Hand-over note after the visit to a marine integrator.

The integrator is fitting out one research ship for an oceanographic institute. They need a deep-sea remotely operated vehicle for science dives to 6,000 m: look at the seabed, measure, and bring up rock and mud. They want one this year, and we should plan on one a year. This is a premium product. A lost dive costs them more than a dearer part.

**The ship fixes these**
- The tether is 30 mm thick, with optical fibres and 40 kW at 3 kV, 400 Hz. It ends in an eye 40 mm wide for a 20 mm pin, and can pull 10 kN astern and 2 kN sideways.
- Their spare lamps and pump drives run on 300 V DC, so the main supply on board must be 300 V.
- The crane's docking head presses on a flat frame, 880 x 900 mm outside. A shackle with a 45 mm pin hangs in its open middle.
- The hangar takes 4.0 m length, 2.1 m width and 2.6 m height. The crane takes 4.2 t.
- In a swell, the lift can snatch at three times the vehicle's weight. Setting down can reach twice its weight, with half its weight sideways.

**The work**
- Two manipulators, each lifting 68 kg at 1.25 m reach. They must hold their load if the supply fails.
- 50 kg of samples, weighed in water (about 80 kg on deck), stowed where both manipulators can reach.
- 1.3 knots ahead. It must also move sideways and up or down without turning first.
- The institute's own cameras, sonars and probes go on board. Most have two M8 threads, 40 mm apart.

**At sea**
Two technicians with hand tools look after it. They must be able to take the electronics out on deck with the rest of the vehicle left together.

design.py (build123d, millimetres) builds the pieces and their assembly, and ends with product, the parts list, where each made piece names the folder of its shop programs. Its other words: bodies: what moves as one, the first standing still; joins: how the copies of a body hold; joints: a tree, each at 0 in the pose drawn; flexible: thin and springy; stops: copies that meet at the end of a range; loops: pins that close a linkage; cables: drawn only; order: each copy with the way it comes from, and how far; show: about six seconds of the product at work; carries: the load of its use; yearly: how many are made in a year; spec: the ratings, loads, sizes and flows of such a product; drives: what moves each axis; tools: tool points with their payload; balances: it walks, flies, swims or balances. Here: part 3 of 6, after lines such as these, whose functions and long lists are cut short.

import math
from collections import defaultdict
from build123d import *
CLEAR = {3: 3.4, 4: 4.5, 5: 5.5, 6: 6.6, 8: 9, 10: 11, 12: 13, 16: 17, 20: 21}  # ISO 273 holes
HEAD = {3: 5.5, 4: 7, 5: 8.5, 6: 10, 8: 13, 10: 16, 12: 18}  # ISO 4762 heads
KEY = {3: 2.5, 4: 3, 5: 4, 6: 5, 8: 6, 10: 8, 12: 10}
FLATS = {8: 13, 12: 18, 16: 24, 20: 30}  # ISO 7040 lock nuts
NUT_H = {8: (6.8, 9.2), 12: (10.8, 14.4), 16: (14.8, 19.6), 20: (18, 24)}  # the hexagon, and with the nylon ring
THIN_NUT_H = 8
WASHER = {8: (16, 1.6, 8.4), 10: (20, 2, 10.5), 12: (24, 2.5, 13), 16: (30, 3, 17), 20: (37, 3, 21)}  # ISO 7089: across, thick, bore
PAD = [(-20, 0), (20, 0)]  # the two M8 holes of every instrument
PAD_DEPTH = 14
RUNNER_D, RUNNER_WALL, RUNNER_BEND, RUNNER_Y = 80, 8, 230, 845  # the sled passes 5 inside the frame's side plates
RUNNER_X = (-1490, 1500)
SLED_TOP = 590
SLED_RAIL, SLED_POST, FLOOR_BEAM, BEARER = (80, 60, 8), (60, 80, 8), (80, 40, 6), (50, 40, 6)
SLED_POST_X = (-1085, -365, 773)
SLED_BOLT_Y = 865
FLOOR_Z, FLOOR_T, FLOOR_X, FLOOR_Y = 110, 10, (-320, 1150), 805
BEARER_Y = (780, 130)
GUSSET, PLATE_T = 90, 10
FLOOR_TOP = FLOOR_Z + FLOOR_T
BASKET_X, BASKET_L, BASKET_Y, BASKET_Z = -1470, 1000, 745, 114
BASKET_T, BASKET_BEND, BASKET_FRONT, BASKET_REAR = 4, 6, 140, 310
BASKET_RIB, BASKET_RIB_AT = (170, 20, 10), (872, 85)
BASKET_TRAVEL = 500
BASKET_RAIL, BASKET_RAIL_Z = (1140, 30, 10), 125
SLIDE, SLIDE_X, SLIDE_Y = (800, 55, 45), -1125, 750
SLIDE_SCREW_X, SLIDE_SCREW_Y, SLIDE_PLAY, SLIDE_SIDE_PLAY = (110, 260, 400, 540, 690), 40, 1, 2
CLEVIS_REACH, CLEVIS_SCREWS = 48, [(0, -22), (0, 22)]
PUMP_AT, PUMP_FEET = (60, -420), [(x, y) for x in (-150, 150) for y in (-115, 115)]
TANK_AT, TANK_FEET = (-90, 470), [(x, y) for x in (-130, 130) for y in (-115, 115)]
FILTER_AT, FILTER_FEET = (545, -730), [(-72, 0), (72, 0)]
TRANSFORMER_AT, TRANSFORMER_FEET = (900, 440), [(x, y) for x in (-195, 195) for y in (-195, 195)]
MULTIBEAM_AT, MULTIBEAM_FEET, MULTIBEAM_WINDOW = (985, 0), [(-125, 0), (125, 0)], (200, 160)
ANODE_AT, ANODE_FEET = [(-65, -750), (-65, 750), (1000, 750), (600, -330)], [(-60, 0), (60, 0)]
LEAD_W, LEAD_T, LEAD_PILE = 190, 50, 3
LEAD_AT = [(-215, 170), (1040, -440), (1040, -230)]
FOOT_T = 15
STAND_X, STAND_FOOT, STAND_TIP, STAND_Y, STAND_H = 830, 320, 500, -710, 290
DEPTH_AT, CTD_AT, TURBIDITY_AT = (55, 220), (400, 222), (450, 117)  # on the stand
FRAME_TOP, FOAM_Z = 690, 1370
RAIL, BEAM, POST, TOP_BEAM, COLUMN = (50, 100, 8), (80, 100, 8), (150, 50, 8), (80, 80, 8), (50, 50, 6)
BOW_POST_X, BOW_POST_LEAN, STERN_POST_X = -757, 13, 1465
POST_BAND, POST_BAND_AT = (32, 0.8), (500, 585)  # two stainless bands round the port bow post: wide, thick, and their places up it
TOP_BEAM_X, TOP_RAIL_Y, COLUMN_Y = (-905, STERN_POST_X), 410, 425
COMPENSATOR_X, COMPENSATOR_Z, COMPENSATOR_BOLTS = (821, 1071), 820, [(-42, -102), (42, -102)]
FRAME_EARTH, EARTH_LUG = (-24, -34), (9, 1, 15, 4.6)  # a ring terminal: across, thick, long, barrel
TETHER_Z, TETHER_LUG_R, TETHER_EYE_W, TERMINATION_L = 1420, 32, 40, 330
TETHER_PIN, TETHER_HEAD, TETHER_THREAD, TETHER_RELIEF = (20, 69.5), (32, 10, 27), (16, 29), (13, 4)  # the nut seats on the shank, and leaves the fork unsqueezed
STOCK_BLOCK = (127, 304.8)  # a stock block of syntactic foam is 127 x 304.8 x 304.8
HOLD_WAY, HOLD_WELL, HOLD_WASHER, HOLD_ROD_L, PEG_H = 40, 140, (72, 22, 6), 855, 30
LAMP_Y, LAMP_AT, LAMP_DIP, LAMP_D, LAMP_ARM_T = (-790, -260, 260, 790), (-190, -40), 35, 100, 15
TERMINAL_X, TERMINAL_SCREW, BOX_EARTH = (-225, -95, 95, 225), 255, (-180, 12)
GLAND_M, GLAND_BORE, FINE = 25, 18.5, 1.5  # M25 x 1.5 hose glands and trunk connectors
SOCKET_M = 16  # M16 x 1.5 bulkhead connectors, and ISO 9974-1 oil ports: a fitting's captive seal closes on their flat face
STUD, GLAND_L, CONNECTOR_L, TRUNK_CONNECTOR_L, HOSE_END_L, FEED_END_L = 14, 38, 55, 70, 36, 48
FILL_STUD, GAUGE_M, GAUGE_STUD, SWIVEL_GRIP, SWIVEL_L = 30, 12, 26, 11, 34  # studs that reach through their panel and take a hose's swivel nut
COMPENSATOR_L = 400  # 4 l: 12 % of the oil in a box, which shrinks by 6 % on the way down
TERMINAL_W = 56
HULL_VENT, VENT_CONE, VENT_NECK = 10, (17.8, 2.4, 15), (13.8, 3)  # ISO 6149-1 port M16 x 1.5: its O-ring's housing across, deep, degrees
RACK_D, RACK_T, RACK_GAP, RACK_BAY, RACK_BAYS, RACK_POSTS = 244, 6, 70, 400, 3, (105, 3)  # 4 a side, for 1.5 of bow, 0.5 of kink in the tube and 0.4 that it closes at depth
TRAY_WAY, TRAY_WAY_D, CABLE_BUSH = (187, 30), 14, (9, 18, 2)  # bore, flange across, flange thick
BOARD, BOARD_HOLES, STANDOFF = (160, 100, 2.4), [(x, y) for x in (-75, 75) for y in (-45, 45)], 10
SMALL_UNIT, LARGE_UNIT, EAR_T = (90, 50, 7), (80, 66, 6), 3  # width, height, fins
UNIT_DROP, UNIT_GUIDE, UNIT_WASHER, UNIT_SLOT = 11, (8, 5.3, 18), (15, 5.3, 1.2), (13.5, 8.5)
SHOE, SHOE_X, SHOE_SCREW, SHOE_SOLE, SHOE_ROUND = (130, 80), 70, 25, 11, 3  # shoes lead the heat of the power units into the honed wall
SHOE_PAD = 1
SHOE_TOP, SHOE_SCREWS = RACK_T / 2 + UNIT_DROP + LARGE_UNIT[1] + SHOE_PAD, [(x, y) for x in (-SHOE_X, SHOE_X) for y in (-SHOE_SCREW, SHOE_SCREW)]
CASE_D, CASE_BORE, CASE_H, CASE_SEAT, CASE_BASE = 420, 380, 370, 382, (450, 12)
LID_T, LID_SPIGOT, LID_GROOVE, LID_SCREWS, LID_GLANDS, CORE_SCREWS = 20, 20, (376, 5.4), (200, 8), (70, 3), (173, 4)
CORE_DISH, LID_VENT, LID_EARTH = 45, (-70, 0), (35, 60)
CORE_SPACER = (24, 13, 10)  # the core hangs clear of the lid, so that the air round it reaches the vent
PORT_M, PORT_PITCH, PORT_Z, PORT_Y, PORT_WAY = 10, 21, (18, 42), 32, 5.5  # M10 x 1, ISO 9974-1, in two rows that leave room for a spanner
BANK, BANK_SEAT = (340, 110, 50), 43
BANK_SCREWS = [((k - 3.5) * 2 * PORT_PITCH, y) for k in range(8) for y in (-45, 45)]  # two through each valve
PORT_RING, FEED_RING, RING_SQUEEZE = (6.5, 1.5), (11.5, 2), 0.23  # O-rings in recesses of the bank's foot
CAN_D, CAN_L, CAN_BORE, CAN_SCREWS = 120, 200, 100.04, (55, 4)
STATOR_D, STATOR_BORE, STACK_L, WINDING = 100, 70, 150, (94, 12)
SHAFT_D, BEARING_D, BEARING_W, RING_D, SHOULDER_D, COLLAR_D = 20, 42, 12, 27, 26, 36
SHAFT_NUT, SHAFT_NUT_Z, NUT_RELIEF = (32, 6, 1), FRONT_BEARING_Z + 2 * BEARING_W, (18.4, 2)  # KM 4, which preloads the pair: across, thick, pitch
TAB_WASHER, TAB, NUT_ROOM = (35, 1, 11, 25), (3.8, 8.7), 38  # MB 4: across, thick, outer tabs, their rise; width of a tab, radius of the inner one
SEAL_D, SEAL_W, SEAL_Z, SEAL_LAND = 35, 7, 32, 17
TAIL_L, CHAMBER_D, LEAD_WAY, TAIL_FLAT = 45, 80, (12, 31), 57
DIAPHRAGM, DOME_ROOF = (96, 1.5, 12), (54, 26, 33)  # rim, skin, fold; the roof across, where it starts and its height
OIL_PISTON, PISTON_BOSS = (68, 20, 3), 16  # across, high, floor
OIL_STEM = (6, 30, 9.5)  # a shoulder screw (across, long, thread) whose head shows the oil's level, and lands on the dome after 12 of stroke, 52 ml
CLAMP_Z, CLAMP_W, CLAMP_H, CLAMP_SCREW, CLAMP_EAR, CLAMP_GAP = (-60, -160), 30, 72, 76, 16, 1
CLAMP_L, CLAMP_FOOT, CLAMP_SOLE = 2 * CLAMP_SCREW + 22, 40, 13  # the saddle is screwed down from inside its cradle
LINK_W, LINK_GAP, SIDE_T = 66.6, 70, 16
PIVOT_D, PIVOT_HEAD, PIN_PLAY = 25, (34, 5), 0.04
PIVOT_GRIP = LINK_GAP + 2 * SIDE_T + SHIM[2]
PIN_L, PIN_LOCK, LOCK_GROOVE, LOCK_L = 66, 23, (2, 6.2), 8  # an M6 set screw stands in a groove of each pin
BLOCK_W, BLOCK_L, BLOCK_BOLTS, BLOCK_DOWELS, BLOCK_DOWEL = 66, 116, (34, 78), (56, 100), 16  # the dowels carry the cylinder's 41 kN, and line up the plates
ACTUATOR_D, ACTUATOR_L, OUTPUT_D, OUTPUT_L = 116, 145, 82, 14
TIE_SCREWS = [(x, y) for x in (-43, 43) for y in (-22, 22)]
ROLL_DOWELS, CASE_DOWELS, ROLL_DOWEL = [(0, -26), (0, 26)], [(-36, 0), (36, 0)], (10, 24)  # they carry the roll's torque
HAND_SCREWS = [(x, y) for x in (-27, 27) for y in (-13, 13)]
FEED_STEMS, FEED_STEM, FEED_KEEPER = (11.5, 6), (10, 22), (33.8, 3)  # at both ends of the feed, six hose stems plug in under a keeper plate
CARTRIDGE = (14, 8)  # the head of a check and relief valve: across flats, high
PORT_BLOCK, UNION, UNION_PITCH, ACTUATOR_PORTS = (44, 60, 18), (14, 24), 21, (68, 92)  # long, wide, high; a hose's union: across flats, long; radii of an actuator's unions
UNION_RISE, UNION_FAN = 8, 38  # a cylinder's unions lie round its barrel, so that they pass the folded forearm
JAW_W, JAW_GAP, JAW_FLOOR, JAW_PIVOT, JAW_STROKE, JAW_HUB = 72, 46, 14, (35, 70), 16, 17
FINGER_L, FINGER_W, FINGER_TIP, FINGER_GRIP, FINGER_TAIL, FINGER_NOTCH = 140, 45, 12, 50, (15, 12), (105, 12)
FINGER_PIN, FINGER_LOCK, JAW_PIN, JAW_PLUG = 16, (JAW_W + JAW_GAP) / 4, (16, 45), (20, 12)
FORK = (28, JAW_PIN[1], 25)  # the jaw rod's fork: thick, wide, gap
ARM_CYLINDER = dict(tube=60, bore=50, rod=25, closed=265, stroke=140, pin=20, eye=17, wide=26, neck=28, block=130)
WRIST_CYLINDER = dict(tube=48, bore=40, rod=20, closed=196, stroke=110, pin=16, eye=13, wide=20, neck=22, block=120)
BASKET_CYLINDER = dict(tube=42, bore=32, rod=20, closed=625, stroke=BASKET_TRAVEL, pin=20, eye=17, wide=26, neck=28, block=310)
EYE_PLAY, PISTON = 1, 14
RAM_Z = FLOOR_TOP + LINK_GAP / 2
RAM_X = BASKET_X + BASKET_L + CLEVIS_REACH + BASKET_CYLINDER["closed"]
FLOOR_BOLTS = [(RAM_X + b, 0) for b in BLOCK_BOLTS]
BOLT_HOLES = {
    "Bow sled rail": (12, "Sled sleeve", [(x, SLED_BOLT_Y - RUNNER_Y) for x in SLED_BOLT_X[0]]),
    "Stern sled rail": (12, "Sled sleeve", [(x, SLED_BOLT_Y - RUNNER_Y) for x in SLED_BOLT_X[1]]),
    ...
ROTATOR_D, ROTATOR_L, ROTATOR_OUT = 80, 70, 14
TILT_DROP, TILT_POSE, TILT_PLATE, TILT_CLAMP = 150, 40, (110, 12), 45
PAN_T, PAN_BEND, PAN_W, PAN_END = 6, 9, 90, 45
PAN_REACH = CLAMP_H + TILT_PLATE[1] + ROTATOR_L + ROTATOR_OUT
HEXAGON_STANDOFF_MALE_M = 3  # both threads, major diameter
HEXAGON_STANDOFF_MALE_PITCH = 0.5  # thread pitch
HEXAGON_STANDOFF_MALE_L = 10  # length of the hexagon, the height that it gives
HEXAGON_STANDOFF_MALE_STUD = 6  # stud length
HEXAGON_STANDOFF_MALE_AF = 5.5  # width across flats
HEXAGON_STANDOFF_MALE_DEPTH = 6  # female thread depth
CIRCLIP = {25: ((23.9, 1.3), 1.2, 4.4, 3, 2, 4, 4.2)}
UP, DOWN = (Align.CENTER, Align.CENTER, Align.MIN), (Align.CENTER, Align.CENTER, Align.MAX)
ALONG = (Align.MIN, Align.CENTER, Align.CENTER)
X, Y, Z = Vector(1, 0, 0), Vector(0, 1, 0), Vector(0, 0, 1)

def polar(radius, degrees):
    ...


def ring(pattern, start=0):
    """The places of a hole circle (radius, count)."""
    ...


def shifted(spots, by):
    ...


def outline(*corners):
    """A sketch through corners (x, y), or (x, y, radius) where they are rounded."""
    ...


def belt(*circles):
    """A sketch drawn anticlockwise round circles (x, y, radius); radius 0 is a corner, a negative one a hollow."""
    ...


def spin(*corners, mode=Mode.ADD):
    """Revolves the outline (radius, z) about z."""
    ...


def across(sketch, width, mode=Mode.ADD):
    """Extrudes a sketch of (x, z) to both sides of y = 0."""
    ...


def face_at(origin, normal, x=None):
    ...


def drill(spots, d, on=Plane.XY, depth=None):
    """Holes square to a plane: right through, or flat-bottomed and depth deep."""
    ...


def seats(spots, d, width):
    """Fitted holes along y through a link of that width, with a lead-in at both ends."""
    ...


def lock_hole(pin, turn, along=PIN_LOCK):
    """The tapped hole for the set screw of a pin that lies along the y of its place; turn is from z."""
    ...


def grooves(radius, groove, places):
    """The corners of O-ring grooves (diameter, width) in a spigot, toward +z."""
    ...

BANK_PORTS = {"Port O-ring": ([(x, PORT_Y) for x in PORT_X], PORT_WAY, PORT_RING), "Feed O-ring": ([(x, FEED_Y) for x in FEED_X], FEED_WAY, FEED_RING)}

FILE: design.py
def make_jaw_frame():
    pivots = [(s * JAW_PIVOT[0], JAW_PIVOT[1]) for s in (1, -1)]
    with BuildPart() as frame:
        across(belt((-OUTPUT_D / 2, 0, 0), (OUTPUT_D / 2, 0, 0), *[(*p, JAW_HUB) for p in pivots]), JAW_W)
        with Locations((0, 0, JAW_FLOOR)):
            Box(4 * JAW_W, JAW_GAP, 2 * JAW_W, align=UP, mode=Mode.SUBTRACT)
        with BuildSketch():
            RectangleRounded(FORK[0] + 10, JAW_GAP, 6.5)
        extrude(amount=JAW_FLOOR, mode=Mode.SUBTRACT)
        seats(pivots, FINGER_PIN, JAW_W)
        for turn in (0, 180):
            lock_hole(Rot(Z=turn) * Pos(JAW_PIVOT[0], 0, JAW_PIVOT[1]), 90, FINGER_LOCK)
        drill([(0, JAW_PIVOT[1] - JAW_STROKE / 2)], JAW_PLUG[0], Plane.XZ)  # lets the drive pin in, and is plugged
        drill(HAND_SCREWS, CLEAR[8])
    return frame.part


def make_finger():
    """Drawn about its pivot, shut; the tool's axis lies at x = -JAW_PIVOT[0]."""
    axis, (tail, thick) = -JAW_PIVOT[0], FINGER_TAIL
    pin = Vector(axis, -JAW_STROKE / 2)
    body = [(0, 0, JAW_HUB), (axis + FINGER_TIP - 4, FINGER_L - 4, 4), (axis + 0.25, FINGER_L, 0), (axis + 0.25, FINGER_GRIP, 0)]
    with BuildPart() as finger:
        across(belt(*body, (-JAW_HUB - 7, JAW_HUB, -7)), FINGER_W)
        extrude(Plane.XZ.offset(0.25) * belt((0, 0, JAW_HUB), (-JAW_HUB, 2 * JAW_HUB, 0), (-JAW_HUB - 7, JAW_HUB, -7), (pin.X, pin.Y, tail)), amount=thick - 0.25, dir=-Y)
        with BuildSketch(Plane.XZ):
            with Locations((axis - FINGER_NOTCH[1] / 2, FINGER_NOTCH[0])):
                Circle(FINGER_NOTCH[1])  # for the T-handle of a corer
            SlotCenterPoint(pin, pin * 1.04, JAW_PIN[0] + 0.2)
        extrude(amount=FINGER_W, both=True, mode=Mode.SUBTRACT)
        seats([(0, 0)], FINGER_PIN + 0.1, FINGER_W)
    return finger.part


def make_pivot_pin(stock=0):
    """stock: what is left on the diameter for grinding."""
    r, nose, groove = (PIVOT_D - PIN_PLAY + stock) / 2, 1 + stock / 2, CIRCLIP[PIVOT_D][0]
    with BuildPart() as pin:
        end = -PIVOT_GRIP - groove[1] - 4
        spin((0, end), (r - nose, end), (r, end + nose), *grooves(r, groove, [-PIVOT_GRIP - groove[1] / 2]), (r, 0), (PIVOT_HEAD[0] / 2, 0), (PIVOT_HEAD[0] / 2, PIVOT_HEAD[1] - 1), (PIVOT_HEAD[0] / 2 - 1, PIVOT_HEAD[1]), (0, PIVOT_HEAD[1]))
    return pin.part


def grooved_pin(d, length, lock, stock):
    r, nose, end = (d - PIN_PLAY + stock) / 2, 1 + stock / 2, length / 2
    with BuildPart() as pin:
        spin((0, -end), (r - nose, -end), (r, nose - end), *grooves(r, (d - 2 * LOCK_GROOVE[0], LOCK_GROOVE[1]), [lock]), (r, end - nose), (r - nose, end), (0, end))
    return pin.part


def make_cylinder_pin(stock=0):
    return grooved_pin(ARM_CYLINDER["pin"], PIN_L, PIN_LOCK, stock)


def make_wrist_pin(stock=0):
    return grooved_pin(WRIST_CYLINDER["pin"], PIN_L, PIN_LOCK, stock)


def make_finger_pin(stock=0):
    return grooved_pin(FINGER_PIN, JAW_W, FINGER_LOCK, stock)


# Camera head


def make_pan_bracket():
    far, low = PAN_REACH + PAN_T, -TILT_DROP - PAN_END
    with BuildPart() as bracket:
        section = outline((-PAN_END, 0), (-PAN_END, -PAN_T), (PAN_REACH, -PAN_T, PAN_BEND), (PAN_REACH, low), (far, low), (far, 0, PAN_BEND + PAN_T))
        extrude(Plane.YZ * section, amount=PAN_W / 2, both=True)
        drill(PAD, CLEAR[8])
        drill(shifted(PAD, (0, -TILT_DROP)), CLEAR[8], Plane.XZ)
    return bracket.part


def make_tilt_plate():
    with BuildPart() as plate:
        extrude(belt((PAD[0][0], 0, 25), (TILT_CLAMP, -CLAMP_FOOT - 15, CLAMP_W / 2), (TILT_CLAMP, CLAMP_FOOT + 15, CLAMP_W / 2)), amount=TILT_PLATE[1], dir=Z)
        drill(PAD, CLEAR[8])
        drill([(TILT_CLAMP, s * CLAMP_FOOT) for s in (-1, 1)], 8)
    return plate.part


# Standard parts


def hexagon(flats, start, height, mode=Mode.ADD):
    with BuildSketch(Plane.XY.offset(start)) as sketch:
        RegularPolygon(flats / 2, 6, major_radius=False)
    extrude(sketch.sketch, amount=height, mode=mode)


def make_screw(size, length):
    with BuildPart() as screw:
        spin((0, -length), (size / 2, -length), (size / 2, 0), (HEAD[size] / 2, 0), (HEAD[size] / 2, size), (0, size))
        hexagon(KEY[size], 0.45 * size, size, Mode.SUBTRACT)
    return screw.part


def make_shoulder_screw():
    d, length, thread = OIL_STEM
    with BuildPart() as screw:
        spin((0, -length - thread), (2.5, -length - thread), (2.5, -length), (d / 2, -length), (d / 2, 0), (HEAD[d] / 2, 0), (HEAD[d] / 2, 4.5), (0, 4.5))
        hexagon(3, 2, 3, Mode.SUBTRACT)
    return screw.part


def make_set_screw(size, length):
    with BuildPart() as screw:
        spin((0, -length), (size / 2 - 0.6, -length), (size / 2, 0.6 - length), (size / 2, 0), (0, 0))
        hexagon(size / 2, -0.39 * length, length, Mode.SUBTRACT)
    return screw.part


def make_lock_nut(size):
    with BuildPart() as nut:
        hexagon(FLATS[size], 0, NUT_H[size][0])
        Cylinder(0.47 * FLATS[size], NUT_H[size][1], align=UP)
        drill([(0, 0)], size)
    return nut.part


def make_thin_nut():
    with BuildPart() as nut:
        hexagon(FLATS[SOCKET_M], 0, THIN_NUT_H)
        drill([(0, 0)], SOCKET_M)
    return nut.part


def make_shaft_nut():
    d, thick, _ = SHAFT_NUT
    with BuildPart() as nut:
        spin((SHAFT_D / 2, 0), (SHOULDER_D / 2, 0), (d / 2, 1.5), (d / 2, thick), (SHAFT_D / 2, thick))
        with PolarLocations(d / 2, 4):
            Box(4, 4, thick, align=UP, mode=Mode.SUBTRACT)
    return nut.part


def make_tab_washer():
    """Its inner tab stands in the shaft's keyway, and one outer tab is bent up into a slot of the nut."""
    (d, thick, tabs, rise), (wide, inner), root, slot = TAB_WASHER, TAB, SHOULDER_D / 2, SHAFT_NUT[0] / 2 - 2
    lift = (d / 2 - root) * math.tan(math.radians(rise))
    with BuildPart() as tab:
        across(outline((root - 1, 0), (root, 0), (d / 2, lift), (d / 2, lift + thick), (root, thick), (root - 1, thick)), wide)
    with BuildPart() as washer:
        Cylinder(root, thick, align=UP)
        drill([(0, 0)], SHAFT_D + 0.1)
        with Locations((inner, 0, 0)):
            Box(root - 1 - inner, wide, thick, align=(Align.MIN, Align.CENTER, Align.MIN))
        across(outline((root - 1, 0), (slot + thick + 0.2, 0, thick), (slot + thick + 0.2, 4), (slot + 0.2, 4), (slot + 0.2, thick), (root - 1, thick)), wide)
        with PolarLocations(0, tabs - 1, 360 / tabs, 360 - 360 / tabs):
            add(tab.part)
    return washer.part


def make_ring(outer, inner, height):
    with BuildPart() as part:
        Cylinder(outer / 2, height, align=UP)
        drill([(0, 0)], inner)
    return part.part


def make_washer(size):
    outer, thick, bore = WASHER[size]
    return make_ring(outer, bore, thick)


def make_rod(size, length):
    with BuildPart() as rod:
        Cylinder(size / 2, length, align=DOWN)
    return rod.part


def make_dowel(size, length):
    with BuildPart() as dowel:
        Cylinder(size / 2, length, align=UP)
        chamfer(dowel.edges().filter_by(GeomType.CIRCLE), size / 10)
    return dowel.part


def make_o_ring(bore, cord, seat=None):
    """Drawn as it is stretched onto its seat."""
    with BuildPart() as o_ring:
        Torus(((seat or bore) + cord) / 2, cord / 2)
    return o_ring.part


def make_circlip(shaft):
    groove, thick, lug, back, hole, wide, gap = CIRCLIP[shaft]
    inner, aside = groove[0] / 2, gap / 2 + wide / 2
    with BuildPart() as clip:
        with BuildSketch() as flat:
            with Locations((0, 0.2 * back)):
                Circle(inner + 0.8 * back)  # off centre: the ring thins towards its lugs
            with Locations((-aside, -0.6 * inner), (aside, -0.6 * inner)):
                Rectangle(wide, inner + lug, align=(Align.CENTER, Align.MAX))
            Circle(inner + lug, mode=Mode.INTERSECT)
            Circle(inner, mode=Mode.SUBTRACT)
            Rectangle(gap, inner + 2 * lug, align=(Align.CENTER, Align.MAX), mode=Mode.SUBTRACT)
            fillet(flat.vertices(), 0.15 * back)
            down = math.sqrt((inner + lug - hole) ** 2 - aside**2)
            with Locations((-aside, -down), (aside, -down)):
                Circle(hole / 2, mode=Mode.SUBTRACT)  # for the pliers
        extrude(amount=thick)
    return clip.part


def make_bush(bore, outer, length, flange, wall):
    with BuildPart() as bush:
        spin((bore / 2, wall - length), (outer / 2, wall - length), (outer / 2, 0), (flange / 2, 0), (flange / 2, wall), (bore / 2, wall))
    return bush.part


def make_hexagon_standoff_male_standoff():
    up, down = (Align.CENTER, Align.CENTER, Align.MIN), (Align.CENTER, Align.CENTER, Align.MAX)
    with BuildPart() as standoff:
        Cylinder(0.59 * HEXAGON_STANDOFF_MALE_AF, HEXAGON_STANDOFF_MALE_L, align=up)
        chamfer(standoff.edges().filter_by(GeomType.CIRCLE), 0.08 * HEXAGON_STANDOFF_MALE_AF)  # turned ends, which cut the hexagon's corners
        with BuildSketch():
            RegularPolygon(HEXAGON_STANDOFF_MALE_AF / 2, 6, major_radius=False, rotation=30)
        extrude(amount=HEXAGON_STANDOFF_MALE_L, mode=Mode.INTERSECT)
        with Locations((0, 0, HEXAGON_STANDOFF_MALE_L)):
            Cylinder(HEXAGON_STANDOFF_MALE_M / 2, HEXAGON_STANDOFF_MALE_DEPTH, align=down, mode=Mode.SUBTRACT)  # female thread, at its major diameter
        Cylinder(HEXAGON_STANDOFF_MALE_M / 2 - 0.65 * HEXAGON_STANDOFF_MALE_PITCH, 1.5 * HEXAGON_STANDOFF_MALE_PITCH, align=down)  # undercut
        with Locations((0, 0, -1.5 * HEXAGON_STANDOFF_MALE_PITCH)):
            Cylinder(HEXAGON_STANDOFF_MALE_M / 2, HEXAGON_STANDOFF_MALE_STUD - 1.5 * HEXAGON_STANDOFF_MALE_PITCH, align=down)  # stud
        chamfer(standoff.edges().group_by(Axis.Z)[0], 0.6 * HEXAGON_STANDOFF_MALE_PITCH)
    return standoff.part


def make_earth_lug():
    ring_d, thick, length, barrel = EARTH_LUG
    with BuildPart() as lug:
        extrude(belt((0, 0, ring_d / 2), (length - 4, 0, barrel / 2)), amount=thick, dir=Z)
        with Locations(Plane.YZ.offset(length).location * Pos(0, barrel / 2 + thick / 2)):
            Cylinder(barrel / 2, length / 2, align=DOWN)
        drill([(0, 0)], 5.3)
    return lug.part


def make_cable_bush():
    bore, flange, thick = CABLE_BUSH
    with BuildPart() as bush:
        spin((bore / 2, -RACK_T - thick, 1), (TRAY_WAY_D / 2, -RACK_T - thick), (TRAY_WAY_D / 2, 0), (flange / 2, 0), (flange / 2, thick), (bore / 2, thick, 1))
    return bush.part


def make_post_band():
    wide, thick = POST_BAND
    with BuildPart() as band:
        Box(wide, POST[0] + 2 * thick, POST[1] + 2 * thick)
        fillet(band.edges().filter_by(Axis.X), thick)
        with Locations((0, 0, -POST[1] / 2)):
            Box(wide + 4, 30, 6, align=DOWN)  # its buckle
        Box(2 * wide, *POST[:2], mode=Mode.SUBTRACT)
    return band.part

def make_shoe_pad():
    with BuildPart() as pad:
        Box(SHOE[1], LARGE_UNIT[0], SHOE_PAD, align=UP)
        drill([(0, s * SHOE_SCREW) for s in (-1, 1)], CLEAR[5])
    return pad.part


def make_shaft_seal():
    r = SEAL_LAND / 2
    with BuildPart() as seal:
        spin((r + 1.5, SEAL_W), (SEAL_D / 2, SEAL_W), (SEAL_D / 2, 0), (SEAL_D / 2 - 2, 0), (SEAL_D / 2 - 2, SEAL_W - 2), (r + 2.5, SEAL_W - 2), (r + 2.5, 0.5), (r + 1.5, 0.5), (r, 2))
    return seal.part


# Bought units, by their outsides

PLUGS = {  # where leads and hoses leave each unit
    "Lamp": [face_at((-85, 0, LAMP_D / 2 + 2), -X)],
    "Camera": [face_at((-125, 0, 44), -X)],
    "Zoom camera": [face_at((0, 0, -105), -Z)],
    "CTD": [face_at((-170, 0, 40), -X)],
    "Turbidity sensor": [face_at((-110, 0, 30), -X)],
    "Depth sensor": [face_at((0, 95, 55), Y)],
    "Responder": [face_at((45, 0, 26), X)],
    "Hydrophone": [face_at((0, -50, 10), -Y)],
    "Forward sonar": [face_at((0, -65, 12), -Y)],
    "Altimeter": [face_at((0, -55, 24), -Y)],
    "Doppler log": [face_at((0, -95, 24), -Y)],
    "Multibeam sonar": [face_at((0, 0, 185), Z)],
    "Rotator case": [face_at((62, 0, 16), X)],
    "Tether termination": [face_at((x, 0, -55), -Z) for x in (85, 125)],  # power, fibres
    "Compensator": [face_at((0, 0, COMPENSATOR_L + 25), Z), face_at((0, -93, 270), -Y), face_at((0, 93, 270), Y)],  # out, fill, second out
    "Pump unit": [face_at((250, 0, 240), X), face_at((412, 0, 145), X), face_at((320, -92, 145), -Y), face_at((120, 0, 267), Z)],  # supply, suction, pressure, motor oil
    "Oil tank": [face_at((0, -122, 130), -Y), face_at((-232, -40, 130), -X), face_at((-232, 40, 130), -X), face_at((0, 0, 252), Z), face_at((227, 0, 130), X)],  # suction, two returns, fill, relief
    "Filter": [face_at((s * 95, 0, z), X * s) for z in (130, 280) for s in (-1, 1)] + [face_at((0, 65, 130), Y)],  # in, fill, two out, relief
}


def plugs(name, radius=9, length=32):
    with Locations(*PLUGS[name]):
        Cylinder(radius, length, align=DOWN)


def make_stack(blocks, bolted=False):
    with BuildPart() as stack:
        Box(blocks * STOCK_BLOCK[0], STOCK_BLOCK[1], 2 * STOCK_BLOCK[1], align=UP)
        if bolted:
            drill([(0, TOP_RAIL_Y - STOCK_BLOCK[1])], HOLD_WAY)
    return stack.part


def make_stator():
    coil, tall = WINDING[0] / 2, WINDING[1]
    with BuildPart() as stator:
        spin((STATOR_BORE / 2, -tall), (coil, -tall, 4), (coil, 0), (STATOR_D / 2, 0), (STATOR_D / 2, STACK_L), (coil, STACK_L), (coil, STACK_L + tall, 4), (STATOR_BORE / 2, STACK_L + tall))
    return stator.part


def make_diaphragm():
    """Its fold rolls between the dome and the piston."""
    (rim, skin, fold), wall, skirt = DIAPHRAGM, CHAMBER_D / 2, OIL_PISTON[0] / 2
    with BuildPart() as diaphragm:
        spin((rim / 2, 0), (rim / 2, skin), (wall, skin), (wall, fold, 2.5), (skirt, fold, 2.5), (skirt, 0, 3), (0, 0), (0, -skin), (skirt + skin, -skin, 3 + skin), (skirt + skin, fold - skin, 1), (wall - skin, fold - skin, 1), (wall - skin, 0))
    return diaphragm.part


def make_connector():
    with BuildPart() as connector:  # bulkhead socket with its keyed plug and locking sleeve
        spin((0, -STUD), (SOCKET_M / 2, -STUD), (SOCKET_M / 2, 0), (11, 0), (11, 14), (14, 14), (14, 38), (10, 42), (9, CONNECTOR_L), (0, CONNECTOR_L))
        hexagon(22, 0, 10)
    return connector.part


def make_trunk_connector(sleeve=38):
    """Power, signal and fibre plugs have sleeves of their own size, so that none goes into another's socket."""
    with BuildPart() as connector:
        spin((0, -STUD), (GLAND_M / 2, -STUD), (GLAND_M / 2, 0), (12, 0), (12, 16), (sleeve / 2, 16), (sleeve / 2, 46), (12, 50), (10, TRUNK_CONNECTOR_L), (0, TRUNK_CONNECTOR_L))
        hexagon(32, 0, 12)
    return connector.part


def hose_end(size, flats, length):
    """A stud with a collar that holds its seal, and on it the swivel nut and ferrule of a hose."""
    with BuildPart() as end:
        spin((0, -10), (size / 2, -10), (size / 2, 0), (flats / 2, 0), (flats / 2, 2), (flats / 2 - 1, 2), (flats / 2 - 1, length), (0, length))
        hexagon(flats, 2, length / 6)
        hexagon(flats, length / 3, length / 4)
        drill([(0, 0)], size / 2)
    return end.part


def make_swivel_end(size, flats):
    """The swivel nut and ferrule of a hose, from the nut's mouth."""
    with BuildPart() as end:
        Cylinder(flats / 2 - 2, SWIVEL_L, align=UP)
        hexagon(flats, 0, SWIVEL_GRIP + 4)
        drill([(0, 0)], size, Plane.XY.offset(SWIVEL_GRIP), SWIVEL_GRIP)
        drill([(0, 0)], size / 2)
    return end.part


def make_hose_end():
    return hose_end(PORT_M, 14, HOSE_END_L)


def make_feed_end():
    return hose_end(SOCKET_M, 22, FEED_END_L)


def make_gland():
    with BuildPart() as gland:
        spin((0, -STUD), (GLAND_M / 2, -STUD), (GLAND_M / 2, 0), (14, 0), (14, 30), (12, GLAND_L), (0, GLAND_L))
        hexagon(32, 0, 12)
        drill([(0, 0)], GLAND_BORE)
    return gland.part


def make_vent_plug():
    with BuildPart() as plug:
        spin((0, -12), (SOCKET_M / 2, -12), (SOCKET_M / 2, 0), (11, 0), (11, 2), (0, 2))  # the collar holds its seal
        hexagon(22, 2, 6)
    return plug.part


def make_hull_plug():
    neck, length = VENT_NECK
    with BuildPart() as plug:
        spin((0, -12.5), (SOCKET_M / 2, -12.5), (SOCKET_M / 2, -length - 1), (neck / 2, -length), (neck / 2, 0), (11, 0), (11, 2), (0, 2))
        hexagon(22, 2, 6)
    return plug.part


def make_fill_valve():
    with BuildPart() as valve:
        spin((0, -FILL_STUD), (SOCKET_M / 2, -FILL_STUD), (SOCKET_M / 2, 0), (10, 0), (10, 12, 2), (0, 12))
        hexagon(FLATS[SOCKET_M], 0, 6)
    return valve.part


def make_fill_coupling():
    with BuildPart() as coupling:
        spin((0, -12), (SOCKET_M / 2, -12), (SOCKET_M / 2, 0), (11, 0), (11, 2), (8, 2), (8, 12), (9.5, 12), (9.5, 26, 2), (0, 26))  # with its dust cap on
        hexagon(22, 2, 6)
    return coupling.part


def make_gauge():
    with BuildPart() as gauge:
        spin((0, -GAUGE_STUD), (GAUGE_M / 2, -GAUGE_STUD), (GAUGE_M / 2, 0), (7, 0), (7, 8), (31, 8, 3), (31, 32), (34, 32), (34, 38), (29, 38), (29, 35), (0, 35))
        hexagon(14, 0, 8)
        with Locations(Pos(0, 0, 35) * Rot(Z=50)):
            Box(26, 2, 1, align=(Align.MIN, Align.CENTER, Align.MIN))
        with Locations((0, 0, 35)), PolarLocations(25, 11, 135, 270, endpoint=True):
            Box(6, 1, 0.3, align=DOWN, mode=Mode.SUBTRACT)
    return gauge.part


def eye(size, x, way):
    across(belt((x, 0, size["eye"]), (x + way * size["neck"], -way * size["rod"] / 2, 0), (x + way * size["neck"], way * size["rod"] / 2, 0)), size["wide"])
    drill([(x, 0)], size["pin"] + 0.1, Plane.XZ)


def unions(hoses, leads):
    """Swivel unions for hoses and keyed plugs for leads, which end on these planes."""
    flats, length = UNION
    with BuildPart(mode=Mode.PRIVATE) as union:
        Cylinder(flats / 2 - 1, length, align=DOWN)
        hexagon(flats, -length, 0.6 * length)
    with Locations(*hoses):
        add(union.part)
    with Locations(*leads):
        Cylinder(5, length, align=DOWN)


def cylinder_port(size, k, toward):
    """Port A, the sensor's plug or port B, on the end of a barrel's valve block toward the rod (1) or the anchor (-1)."""
    return face_at((size["block"] + toward * (PORT_BLOCK[0] / 2 + UNION[1]), *polar(size["tube"] / 2 + UNION_RISE, 90 - (k - 1) * UNION_FAN)), X * toward)


def actuator_port(turn, tier, k):
    """A union or plug on the port block of a case, which points to the case's foot."""
    return Plane(Rot(Z=turn) * Pos(ACTUATOR_PORTS[tier], (k - 1) * UNION_PITCH, (ACTUATOR_L - PORT_BLOCK[0]) / 2 - UNION[1]) * Rot(X=180))


def make_barrel(size):
    """Along x from its rear eye, with the valve block toward +z. The block is ported at both ends, and the spare unions are capped."""
    front, room = size["closed"] - size["neck"] - 4, size["neck"] + 8
    with BuildPart() as barrel:
        with Locations(Plane.YZ.offset(size["neck"])):
            Cylinder(size["tube"] / 2, front - size["neck"], align=UP)
        chamfer(barrel.edges().filter_by(GeomType.CIRCLE), 2)
        with BuildSketch(Plane.YZ.offset(size["block"])):
            Circle(size["tube"] / 2 + 2 * UNION_RISE)
            with Locations((0, size["tube"] / 4)):
                Rectangle(PORT_BLOCK[1], size["tube"], align=(Align.CENTER, Align.MIN), mode=Mode.INTERSECT)
        extrude(amount=PORT_BLOCK[0] / 2, both=True)
        unions(*([cylinder_port(size, k, toward) for k in ks for toward in (-1, 1)] for ks in ((0, 2), (1,))))
        drill([(0, 0)], size["bore"], Plane.YZ.offset(room + size["stroke"] + PISTON), size["stroke"] + PISTON)
        drill([(0, 0)], size["rod"] + 0.1, Plane.YZ.offset(front), front - room)
        eye(size, 0, 1)
    return barrel.part


def make_piston_rod(size):
    """Drawn closed."""
    room = size["neck"] + 8
    with BuildPart() as rod:
        with Locations(Plane.YZ.offset(room)):
            Cylinder(size["bore"] / 2 - 0.05, PISTON, align=UP)
            Cylinder(size["rod"] / 2, size["closed"] - size["neck"] - room, align=UP)
        eye(size, size["closed"], -1)
    return rod.part


def feed_stems(face, lead=False):
    """The keeper plate and the crimped hose stems at one end of the rotary feed; lead: with the slip ring's plug between them."""
    with Locations(face):
        Cylinder(FEED_KEEPER[0] / 2, FEED_KEEPER[1], align=UP)
        with Locations(*ring(FEED_STEMS), *[(0, 0)] * lead):
            Cylinder(FEED_STEM[0] / 2, FEED_STEM[1], align=UP)


def make_actuator_case(bands, turn, roll=False):
    """The case of the roll actuator or the wrist motor, with its port block at that turn from +x."""
    with BuildPart() as case:
        r = ACTUATOR_D / 2
        spin((0, 0), (r - 2, 0), (r, 2), *grooves(r, (ACTUATOR_D - 4, 5), bands), (r, ACTUATOR_L - 2), (r - 2, ACTUATOR_L), (OUTPUT_D / 2 - 5.95, ACTUATOR_L), (OUTPUT_D / 2 - 5.95, 20), (0, 20))
        with Locations(Rot(Z=turn) * Pos(r - 10, 0, ACTUATOR_L / 2)):
            Box(ACTUATOR_PORTS[1] + 19 - r, PORT_BLOCK[1], PORT_BLOCK[0], align=ALONG)
        hoses = [actuator_port(turn, tier, k) for tier in ((0,) if roll else (0, 1)) for k in (0, 2)]
        unions(hoses, [actuator_port(turn, 1, 1)])
        with BuildSketch(Plane.XY.offset((ACTUATOR_L + PORT_BLOCK[0]) / 2)):
            with Locations(*[(port.origin.X, port.origin.Y) for port in hoses]):
                RegularPolygon(CARTRIDGE[0] / 2, 6, major_radius=False)
        extrude(amount=CARTRIDGE[1])
        drill(TIE_SCREWS, 8.4)
        if roll:
            feed_stems(OVER * Rot(Z=30 - turn))
            drill(CASE_DOWELS, ROLL_DOWEL[0], face_at((0, 0, 0), -Z), ROLL_DOWEL[1] / 2)
    return case.part


def make_actuator_output(screws, jaw=False):
    top = ACTUATOR_L + OUTPUT_L
    with BuildPart() as output:
        spin((0, 20), (OUTPUT_D / 2 - 6, 20), (OUTPUT_D / 2 - 6, ACTUATOR_L + 0.2), (OUTPUT_D / 2, ACTUATOR_L + 0.2), (OUTPUT_D / 2, top), (0, top))
        drill(screws, 8, Plane.XY.offset(top), 18)
        if jaw:
            drill([(0, 0)], 50, Plane.XY.offset(top - 40), PISTON + JAW_STROKE)
            drill([(0, 0)], 20.1, Plane.XY.offset(top), 45)
        else:
            feed_stems(Pos(Z=top) * Rot(Z=30), lead=True)
            drill(ROLL_DOWELS, ROLL_DOWEL[0], Plane.XY.offset(top), ROLL_DOWEL[1] / 2)
    return output.part


def make_jaw_rod():
    """Drawn pulled in, from the wrist's output face."""
    pin = JAW_PIVOT[1] - JAW_STROKE / 2
    with BuildPart() as rod:
        spin((0, -40 - JAW_STROKE - PISTON), (24.95, -40 - JAW_STROKE - PISTON), (24.95, -40 - JAW_STROKE), (10, -40 - JAW_STROKE), (10, pin - 32), (0, pin - 32))
        across(belt((-FORK[0] / 2, pin - 32, 0), (FORK[0] / 2, pin - 32, 0), (0, pin, FORK[0] / 2)), FORK[1])
        with Locations((0, 0, pin - 21)):
            Box(2 * FORK[0], FORK[2], 50, align=UP, mode=Mode.SUBTRACT)
        drill([(0, pin)], JAW_PIN[0], Plane.XZ)
    return rod.part


def make_rotator_case():
    with BuildPart() as case:
        spin((0, 0), (ROTATOR_D / 2, 0, 4), (ROTATOR_D / 2, ROTATOR_L, 4), (20.05, ROTATOR_L), (20.05, 30), (0, 30))
        plugs("Rotator case")
        drill(PAD, 8, face_at((0, 0, 0), -Z), PAD_DEPTH)
    return case.part


def make_rotator_output():
    with BuildPart() as output:
        spin((0, 30), (20, 30), (20, ROTATOR_L + 0.2), (32, ROTATOR_L + 0.2), (32, ROTATOR_L + ROTATOR_OUT), (0, ROTATOR_L + ROTATOR_OUT))
        drill(PAD, 8, Plane.XY.offset(ROTATOR_L + ROTATOR_OUT), ROTATOR_OUT - 2)
    return output.part


def lying(name, axis, *profile):
    """An instrument that lies along x or y, over its pad on z = 0; the profile is (radius, length)."""
    height = PLUGS[name][0].origin.Z
    with BuildPart() as body:
        spin(*profile)
    with BuildPart() as unit:
        add(face_at((0, 0, height), axis) * body.part)
        Box(64, 22, height, align=UP)
        plugs(name)
        drill(PAD, 8, face_at((0, 0, 0), -Z), PAD_DEPTH)
    return unit.part


def standing(name, *profile):
    """An instrument that stands on its pad at z = 0."""
    with BuildPart() as unit:
        spin(*profile)
        if name in PLUGS:
            plugs(name, 7)
        drill(PAD, 8, face_at((0, 0, 0), -Z), PAD_DEPTH)
    return unit.part


def make_lamp():
    r = LAMP_D / 2
    return lying("Lamp", X, (0, -55), (r - 8, -55, 12), (r - 8, 15), (r, 20), (r, 60), (r - 8, 60), (r - 8, 54), (0, 58))


def make_camera():
    return lying("Camera", X, (0, -100), (40, -100, 5), (40, 70), (44, 70), (44, 100), (34, 100), (34, 92), (0, 96))


def make_zoom_camera():
    with BuildPart() as camera:
        spin((0, -80), (CAN_D / 2, -80, 10), (CAN_D / 2, 150), (CAN_D / 2 + 5, 150), (CAN_D / 2 + 5, 180), (48, 180), (36, 204, 24), (0, 206))
        plugs("Zoom camera")
    return camera.part


def make_ctd():
    return lying("CTD", X, (0, -145), (35, -145, 5), (35, 150), (30, 155), (30, 215), (24, 215), (24, 165), (5, 165), (5, 205), (0, 205))


def make_turbidity_sensor():
    return lying("Turbidity sensor", X, (0, -85), (16, -85), (16, 130), (12, 130), (12, 128), (0, 128))


def make_depth_sensor():
    return lying("Depth sensor", Y, (0, -75), (52, -75, 12), (52, 70, 12), (0, 70))


def make_beacon():
    return lying("Responder", Y, (0, -22), (22, -22), (22, 22), (16, 26), (16, 48, 12), (0, 48))


def make_flasher():
    return standing("Flasher", (0, 0), (28, 0), (28, 18), (20, 22), (20, 80), (24, 80), (24, 115, 18), (0, 115))


def make_hydrophone():
    return standing("Hydrophone", (0, 0), (28, 0), (28, 20), (6, 22), (6, 70), (20, 72, 6), (20, 112, 16), (0, 112))


def make_sonar():
    return standing("Forward sonar", (0, 0), (45, 0), (45, 55), (55, 60), (55, 110, 30), (0, 110))


def make_altimeter():
    return standing("Altimeter", (0, 0), (32, 0), (32, 150), (38, 155), (38, 190, 5), (0, 190))


def make_doppler_log():
    with BuildPart() as log:
        add(standing("Doppler log", (0, 0), (72, 0), (72, 260), (78, 262), (78, 345), (20, 378), (0, 378)))
        with Locations(*[Rot(Z=a) * Pos(46, 0, 355) * Rot(Y=30) for a in range(45, 360, 90)]):
            Cylinder(28, 24)
    return log.part


def foot(holes, size, thickness, margin=18):
    """A plate on z = 0 that takes the screws of a unit."""
    xs, ys = zip(*holes)
    with BuildSketch() as sketch:
        RectangleRounded(max(xs) - min(xs) + 2 * margin, max(ys) - min(ys) + 2 * margin, margin / 2)
    extrude(sketch.sketch, amount=thickness)
    drill(holes, CLEAR[size])


def on_feet(name, holes, height, *profile):
    """A round unit that lies along x on two cradles."""
    with BuildPart() as body:
        spin(*profile)
    with BuildPart() as unit:
        foot(holes, 10, FOOT_T)
        add(Plane((0, 0, height), Y, X) * body.part)
        with Locations(*[(s * (holes[-1][0] - 45), 0, 0) for s in (-1, 1)]):
            Box(30, 170, height - 30, align=UP)
        plugs(name, 14)
    return unit.part


def make_pump_unit():
    return on_feet("Pump unit", PUMP_FEET, 145, (0, -270), (120, -270, 25), (120, -200), (100, -195), (100, 195), (120, 200), (120, 225), (70, 235), (70, 390, 12), (0, 390))


def make_oil_tank():
    return on_feet("Oil tank", TANK_FEET, 130, (0, -210), (110, -210, 10), (110, -185), (100, -180), (100, 180), (110, 185), (110, 205), (0, 205))


def make_filter():
    with BuildPart() as unit:
        foot(FILTER_FEET, 8, FOOT_T)
        spin((0, 0), (40, 0), (40, 75), (55, 85), (55, 175), (45, 180), (45, 250, 20), (20, 255), (20, 280), (0, 280))
        with Locations((0, 0, 130)):
            Box(150, 80, 70)
        plugs("Filter", 18, 100)
    return unit.part


def make_multibeam():
    with BuildPart() as head:
        foot(MULTIBEAM_FEET, 8, FOOT_T)
        with Locations((0, 0, -30)):
            Box(MULTIBEAM_WINDOW[0] - 20, MULTIBEAM_WINDOW[1] - 20, 190, align=UP)
        fillet(head.edges().filter_by(Axis.Z).filter_by(lambda e: e.length > 100), 20)
        plugs("Multibeam sonar", 12)
    return head.part


def make_anode():
    with BuildPart() as anode:
        with BuildSketch():
            RectangleRounded(170, 60, 10)
        extrude(amount=50, taper=8)
        drill(ANODE_FEET, CLEAR[8])
        drill(ANODE_FEET, 22, Plane.XY.offset(50), 50 - FOOT_T)
    return anode.part


def make_trim_lead():
    with BuildPart() as lead:
        Box(LEAD_W, LEAD_W, LEAD_T, align=UP)
        chamfer(lead.edges(), 4)
        drill([(0, 0)], CLEAR[12] + 1)
    return lead.part


def make_compensator():
    """Along z, which points inboard, from the face that lies against the side plate."""
    with BuildPart() as unit:
        spin((0, 8), (70, 8, 6), (70, 205), (76, 207), (76, 235), (70, 237), (70, COMPENSATOR_L, 20), (0, COMPENSATOR_L))
        plugs("Compensator")
        with Locations((0, FRAME_TOP - COMPENSATOR_Z, 0)):
            Box(116, 75, 40, align=(Align.CENTER, Align.MIN, Align.MIN))
        drill([(x, -y) for x, y in COMPENSATOR_BOLTS], 10, face_at((0, 0, 0), -Z), 22)
    return unit.part


def make_transformer():
    """Hangs from z = 0, the underside of its spacers."""
    with BuildPart() as core:
        spin((110, 0), (186, 0), (186, -10), (160, -10), (160, -320, 30), (50, -320, 30), (50, -CORE_DISH, 8), (110, -CORE_DISH))
        drill(ring(CORE_SCREWS, 45), CLEAR[12])
    return core.part


def make_valve_bank():
    with BuildPart() as bank:
        Box(*BANK[:2], FOOT_T, align=UP)
        with GridLocations(2 * PORT_PITCH, 0, 8, 1):
            Box(2 * PORT_PITCH - 4, *BANK[1:], align=UP)
        drill(BANK_SCREWS, CLEAR[6])
        drill(BANK_SCREWS, HEAD[6] + 1, Plane.XY.offset(BANK[2]), BANK[2] - BANK_SEAT)
        drill(BOARD_HOLES, 3, Plane.XY.offset(BANK[2]), 8)
        for spots, way, (bore, cord) in BANK_PORTS.values():
            drill(spots, way, Plane.XY.offset(FOOT_T), FOOT_T)
            drill(spots, bore + 2 * cord, Plane.XY.offset(cord * (1 - RING_SQUEEZE)), cord)
    return bank.part


def make_module(ears, width, height, fins=0):
    """A boxed electronic unit on two ears; a power unit has slots in them, and a cold plate for its shoes in place of fins."""
    with BuildPart() as unit:
        foot(ears, 5, EAR_T, 8 if fins else 10)
        Box(2 * ears[1][0] - 24, width, height, align=UP)
        if fins:
            with Locations((0, 0, height)):
                with GridLocations(0, width / (fins + 1), 1, fins):
                    Box(2 * ears[1][0] - 40, width / (fins + 1) / 2, 6, align=DOWN, mode=Mode.SUBTRACT)
        else:
            drill(SHOE_SCREWS, 5, Plane.XY.offset(height), 10)
            with BuildSketch():
                with Locations(*ears):
                    SlotOverall(*UNIT_SLOT, rotation=90)
            extrude(amount=EAR_T, mode=Mode.SUBTRACT)
    return unit.part


def make_terminal_rail():
    with BuildPart() as rail:
        Box(35, 2 * TERMINAL_SCREW + 20, 4, align=UP)
        Box(44, 2 * TERMINAL_SCREW - 30, 34, align=UP)
        with GridLocations(0, 24, 1, 20):
            Box(TERMINAL_W, 22, 62, align=UP)
        drill([(0, s * TERMINAL_SCREW) for s in (-1, 1)], CLEAR[6])
    return rail.part


def make_termination():
    """Along x from its pin, which lies along y."""
    with BuildPart() as body:
        spin((0, 40), (34, 40, 6), (34, 150), (28, 155), (17, TERMINATION_L), (0, TERMINATION_L))
    with BuildPart() as termination:
        add(Plane.YZ * body.part)
        across(belt((0, 0, 26), (45, -24, 0), (45, 24, 0)), TETHER_EYE_W)
        plugs("Tether termination", 12)
        drill([(0, 0)], TETHER_PIN[0] + 0.2, Plane.XZ)
    return termination.part


# Where every copy sits, what carries it, and the order in which it goes in

SPOTS, BODIES = defaultdict(list), {"hull": []}
JOINS, JOINTS, LOOPS, STOPS, DRIVES, TOOLS = [], [], [], [], [], []
SCREWS, DOWELS, EARTHS = {}, {}, {}
HANDS = {-1: "port", 1: "starboard"}
HERE, OVER = Location(), Rot(X=180)


def rounded(vector):
    return [round(v, 4) + 0 for v in vector]


def side(y):
    """The plane of (x, z) sketches at y, facing port."""
    return Plane.XZ.offset(-y)


def facing(hand):
    """Turns a starboard piece round to port."""
    return Rot(Z=90 - 90 * hand)


class Bench:
    """A part of the vehicle that is built on its own, in a frame of its own."""

    def __init__(self, name, frame=HERE, body="hull"):
        self.name, self.body, self.steps = name, body, []
        self.frame = frame.location if isinstance(frame, Plane) else frame

    def at(self, place):
        return self.frame * (place.location if isinstance(place, Plane) else place)

    def point(self, *spot):
        return rounded((self.frame * Pos(Vector(*spot))).position)

    def way(self, way):
        return rounded((self.frame * Pos(way)).position - self.frame.position)

    def copy(self, name, place=HERE, body=None, **joins):
        SPOTS[name].append(self.at(place))
        copy = f"{name}-{len(SPOTS[name])}"
        BODIES.setdefault(body or self.body, []).append(copy)
        JOINS.extend([copy, other, kind] for kind, others in joins.items() for other in ([others] if isinstance(others, str) else others))
        return copy

    def step(self, copies, way, travel):
        """way: a direction, or a list of moves from the piece's place outward."""
        self.steps.append({"put": copies, **({"path": [self.way(w) for w in way]} if isinstance(way, list) else {"from": self.way(way), "travel": travel})})
        return copies

    def put(self, name, place=HERE, way=Z, travel=100, body=None, **joins):
        return self.step([self.copy(name, place, body, **joins)], way, travel)[0]

    def put_all(self, name, places, way=Z, travel=100, body=None, **joins):
        return self.step([self.copy(name, place, body, **joins) for place in places], way, travel)

    def fit(self, name, face, spots=((0, 0),), travel=30, body=None, then=(), **joins):
        """Copies that stand on a face and come in square to it; then: further moves on their way out."""
        face = face if isinstance(face, Plane) else Plane(face)
        return self.put_all(name, [face.location * Pos(*s) for s in spots], [face.z_dir * travel, *then] if then else face.z_dir, travel, body, **joins)

    def screw(self, size, length, face, spots, body=None, then=(), washers=False):
        """Cap screws with their heads on a face."""
        face = face.location if isinstance(face, Plane) else face
        SCREWS[f"Screw M{size}x{length}"] = (size, length)
        if washers:
            self.fit(f"Washer M{size}", face, spots, then=then)
        self.fit(f"Screw M{size}x{length}", face * Pos(Z=WASHER[size][1] if washers else 0), spots, length + 2, body, then)

    def nut(self, size, face, spots, then=(), washers=True, travel=30):
        if washers:
            self.fit(f"Washer M{size}", face, spots, travel, then=then)
        self.fit(f"Lock nut M{size}", face * Pos(Z=WASHER[size][1] if washers else 0), spots, travel, then=then)

    def bolt(self, size, length, face, spots, grip, then=(), nuts_then=(), washers=(True, True)):
        """Cap screws through a grip, with lock nuts; washers: under the heads, under the nuts."""
        self.screw(size, length, face, spots, then=then, washers=washers[0])
        self.nut(size, face * Pos(Z=-grip) * OVER, [(x, -y) for x, y in spots], nuts_then, washers[1])

    def sprung(self, size, spring, height, face, spots, then=()):
        """Lock nuts on stacks of disc springs, which stand on washers."""
        for name, z in ((f"Washer M{size}", 0), (spring, WASHER[size][1]), (f"Lock nut M{size}", WASHER[size][1] + height)):
            self.fit(name, face * Pos(Z=z), spots, height + 42 - z, then=then)

    def dowels(self, size, length, face, spots=((0, 0),), body=None, **joins):
        """Pins that are driven in until their lower ends lie on a face."""
        DOWELS[f"Dowel {size}x{length}"] = (size, length)
        self.fit(f"Dowel {size}x{length}", face, spots, length + 25, body, **joins)

    def dowel(self, size, length, place, body=None, spots=((0, 0),), **joins):
        """Pins along the y of a place, at spots (x, z)."""
        self.dowels(size, length, place * Pos(Y=-length / 2) * Rot(X=-90), [(x, -z) for x, z in spots], body, **joins)

    def pin(self, name, d, place, turn, body=None, lock=PIN_LOCK):
        """A grooved pin along the y of its place, and its set screw at that turn from z."""
        self.fit(name, place * Rot(X=-90), travel=PIN_L + 25, body=body)
        self.fit("Set screw", place * Pos(Y=lock) * Rot(Y=turn) * Pos(Z=d / 2 - LOCK_GROOVE[0] + LOCK_L), body=body)

    def sleeved(self, name, place, way=Z, travel=100, **joins):
        """A box section, and the sleeves that are welded into its bolt holes."""
        member, (_, tube, spots) = self.put(name, place, way, travel, **joins), BOLT_HOLES[name]
        self.put_all(tube, [place * Pos(*s) for s in spots], Z, 110, weld=member)
        return member

    def inside(self, name, place=HERE, body=None):
        return Bench(f"{self.name} {name}", self.at(place), body or self.body)

    def take(self, bench, way=Z, travel=100):
        self.steps.append({"group": bench.name, "steps": bench.steps})
        self.step([f"@{bench.name}"], way, travel)

    def joint(self, name, kind, on, moves, place, axis, limits=None):
        there = self.inside(name, place)
        JOINTS.append({"name": name, "type": kind, "on": on, "moves": moves, "at": there.point(0, 0, 0), "axis": there.way(axis), **({"range": limits} if limits else {})})


def drive(joint, by, rated, peak, speed, brake=True):
    """A cylinder on a crank is rated at its worst lever, and peaks at its best."""
    DRIVES.append({"joint": joint, "by": by, "rated": rated, "peak": peak, "speed": speed, "brake": brake})


def athwart(x, z, y=0):
    return Pos(x, y, z) * Rot(Z=90)


def upright(x, y):
    return side(y).location * Pos(x, 0) * Rot(Z=90)


def earth(b, face, length=10):
    b.fit("Earth lug", face)
    b.screw(5, length, face * Pos(Z=EARTH_LUG[1]), [(0, 0)])
    EARTHS[b.name] = b.at(face)


def build_transformer():
    b = Bench("transformer", Pos(*TRANSFORMER_AT, FLOOR_TOP))
    base = b.put("Transformer base")
    b.put("Transformer shell", Pos(Z=CASE_BASE[1]), weld=base)
    lid = b.inside("lid", Pos(Z=CASE_BASE[1] + CASE_H))
    lid.put("Transformer lid")
    lid.put("Lid O-ring", Pos(Z=-LID_SPIGOT / 2), -Z, LID_SPIGOT)
    earth(lid, Pos(Z=-LID_SPIGOT) * OVER * Pos(*LID_EARTH))
    core = Pos(Z=-LID_SPIGOT - CORE_SPACER[2])
    lid.put_all("Core spacer", [core * Pos(*spot) for spot in ring(CORE_SCREWS, 45)], -Z)
    lid.put("Transformer", core, -Z)
    lid.screw(12, 40, core * Pos(Z=-10) * OVER, ring(CORE_SCREWS, 45))
    lid.fit("Gland", Pos(Z=LID_T), ring(LID_GLANDS))
    lid.fit("Vent plug", Pos(Z=LID_T), [LID_VENT])
    b.take(lid, Z, CASE_H)
    b.screw(8, 35, Pos(Z=CASE_BASE[1] + CASE_H + LID_T), ring(LID_SCREWS))
    return b


def build_basket():
    b = Bench("basket", Pos(BASKET_X, 0, BASKET_Z), "basket")
    tray = b.put("Basket tray")
    b.put("Basket front", Plane.YZ, -X, weld=tray)
    b.put("Basket front", Plane.YZ.offset(BASKET_L / 2), Z, BASKET_REAR, weld=tray)  # a divider
    b.put("Basket back", Plane.YZ.offset(BASKET_L - BASKET_T), X, weld=tray)
    for s in HANDS:
        b.put("Basket rail", Pos(0, s * (BASKET_Y + BASKET_RAIL[1] / 2), BASKET_RAIL_Z + BASKET_RAIL[2] / 2 - BASKET_Z), Y * s, weld=tray)
        b.put("Basket rib", Plane((BASKET_RIB_AT[0], s * (BASKET_Y + BASKET_RIB[2] / 2), BASKET_RIB_AT[1]), Z, Y * s), Y * s, weld=tray)
    b.put("Basket clevis", Plane((BASKET_L + CLEVIS_REACH, 0, RAM_Z - BASKET_Z), -Y, -X), X)
    b.screw(10, 20, face_at((BASKET_L - BASKET_T, 0, RAM_Z - BASKET_Z), -X), CLEVIS_SCREWS)
    return b


def build_sled():
    b, posts = Bench("sled"), {}
    for s, hand in HANDS.items():
        y, half = s * RUNNER_Y, Bench(f"{hand} sled side")
        runner = half.put("Runner", Pos(0, y, RUNNER_D / 2))
        ends = [half.put("Runner end", Pos(x, y, RUNNER_D / 2) * facing(-way), X * way, weld=runner) for x, way in zip(RUNNER_X, (-1, 1))]
        under = [ends[0], runner, runner]
        posts[s] = [half.put("Sled post", Plane((x, y, RUNNER_D / 2), Z, X), weld=tube) for x, tube in zip(SLED_POST_X, under)]
        for post, way in ((0, -1), (2, -1), (2, 1)):
            half.put("Gusset", Plane((SLED_POST_X[post] + way * SLED_POST[1] / 2, y + way * PLATE_T / 2, RUNNER_D), X * way, -Y * way), Y * s, weld=[under[post], posts[s][post]])
        rails = Pos(0, y, SLED_TOP - SLED_RAIL[1] / 2) * Rot(X=90 - 90 * s)
        half.sleeved("Bow sled rail", rails, weld=[ends[0], *posts[s][:2]])
        half.sleeved("Stern sled rail", rails, weld=[ends[1], posts[s][2]])
        b.take(half, Y * s)
        if s < 0:
            beams = [b.put("Floor beam", athwart(x, FLOOR_Z - FLOOR_BEAM[1] / 2), Y, weld=post) for x, post in zip(SLED_POST_X, posts[s])]
    JOINS.extend([beam, post, "weld"] for beam, post in zip(beams, posts[1]))
    level = [Pos(0, s * y, FLOOR_Z - BEARER[1] / 2) * Rot(X=90 - 90 * s) for y in BEARER_Y for s in HANDS]
    for place in level[:2]:
        b.sleeved("Slide bearer", place, -Z, weld=beams[:2])
    bearers = b.put_all("Floor bearer", level, -Z, weld=beams[1:]) + b.put_all("Tail bearer", level, -Z, weld=beams[2])
    floor = b.put("Sled floor", Pos(Z=FLOOR_Z), Z, SLED_TOP, weld=bearers)
    stand = side(STAND_Y).location * Pos(STAND_X, FLOOR_TOP)
    b.put("Instrument stand", stand, Z, SLED_TOP, weld=floor)
    for name, spot in (("Depth sensor", DEPTH_AT), ("CTD", CTD_AT), ("Turbidity sensor", TURBIDITY_AT)):
        b.put(name, stand * Pos(*spot, PLATE_T), -Y, 150)
        b.screw(8, 20, stand * Pos(*spot) * OVER, PAD)
    for s in HANDS:
        slide = Pos(SLIDE_X + SLIDE[0] / 2, s * SLIDE_Y, FLOOR_Z) * facing(s)
        b.put("Basket slide", slide, Z, SLED_TOP)
        b.bolt(8, 100, slide * Pos(Z=SLIDE[2]), [(x - SLIDE[0] / 2, SLIDE_SCREW_Y) for x in SLIDE_SCREW_X], SLIDE[2] + BEARER[1])
    b.take(build_basket(), -X, BASKET_RAIL[0] + 100)
    anchor = Plane((RAM_X, 0, RAM_Z), Y, X).location
    b.put("Anchor block", anchor, Z, SLED_TOP)
    b.bolt(12, 100, Pos(Z=FLOOR_TOP + LINK_GAP), FLOOR_BOLTS, LINK_GAP + FLOOR_T, washers=(False, True))
    ram = fit_cylinder(b, "basket", "Basket", BASKET_CYLINDER, (anchor, 90, "hull"), (Pos(X=-BASKET_CYLINDER["closed"]) * anchor, -90, "basket"), [-Y * BLOCK_W, Z * SLED_TOP])
    b.joint("basket", "slide", "hull", "basket", Pos(BASKET_X, 0, RAM_Z), -X, [0, BASKET_TRAVEL])
    STOPS.extend({"joint": "basket", "at": end, "between": ram} for end in (0, BASKET_TRAVEL))
    drive("basket", ram, 1700, 2800, 100)  # its valve is set to 35 bar
    b.take(build_transformer(), Z, SLED_TOP)
    b.screw(10, 25, Pos(*TRANSFORMER_AT, FLOOR_TOP + CASE_BASE[1]), TRANSFORMER_FEET)
    units = [("Pump unit", PUMP_AT, PUMP_FEET, 10), ("Oil tank", TANK_AT, TANK_FEET, 10), ("Filter", FILTER_AT, FILTER_FEET, 8), ("Multibeam sonar", MULTIBEAM_AT, MULTIBEAM_FEET, 8)]
    for name, spot, feet, size in units + [("Anode", spot, ANODE_FEET, 8) for spot in ANODE_AT]:
        b.put(name, Pos(*spot, FLOOR_TOP), Z, SLED_TOP)
        b.screw(size, FOOT_T + FLOOR_T, Pos(*spot, FLOOR_TOP + FOOT_T), feet)
    for k in range(LEAD_PILE):
        b.fit("Trim lead", Pos(Z=FLOOR_TOP + k * LEAD_T), LEAD_AT, SLED_TOP)
    b.bolt(12, 180, Pos(Z=FLOOR_TOP + LEAD_PILE * LEAD_T), LEAD_AT, LEAD_PILE * LEAD_T + FLOOR_T)
    return b


def bow_post_place(s):
    return side(s * SLED_BOLT_Y).location * Pos(BOW_POST_X, FRAME_TOP) * Rot(Z=90 + BOW_POST_LEAN)
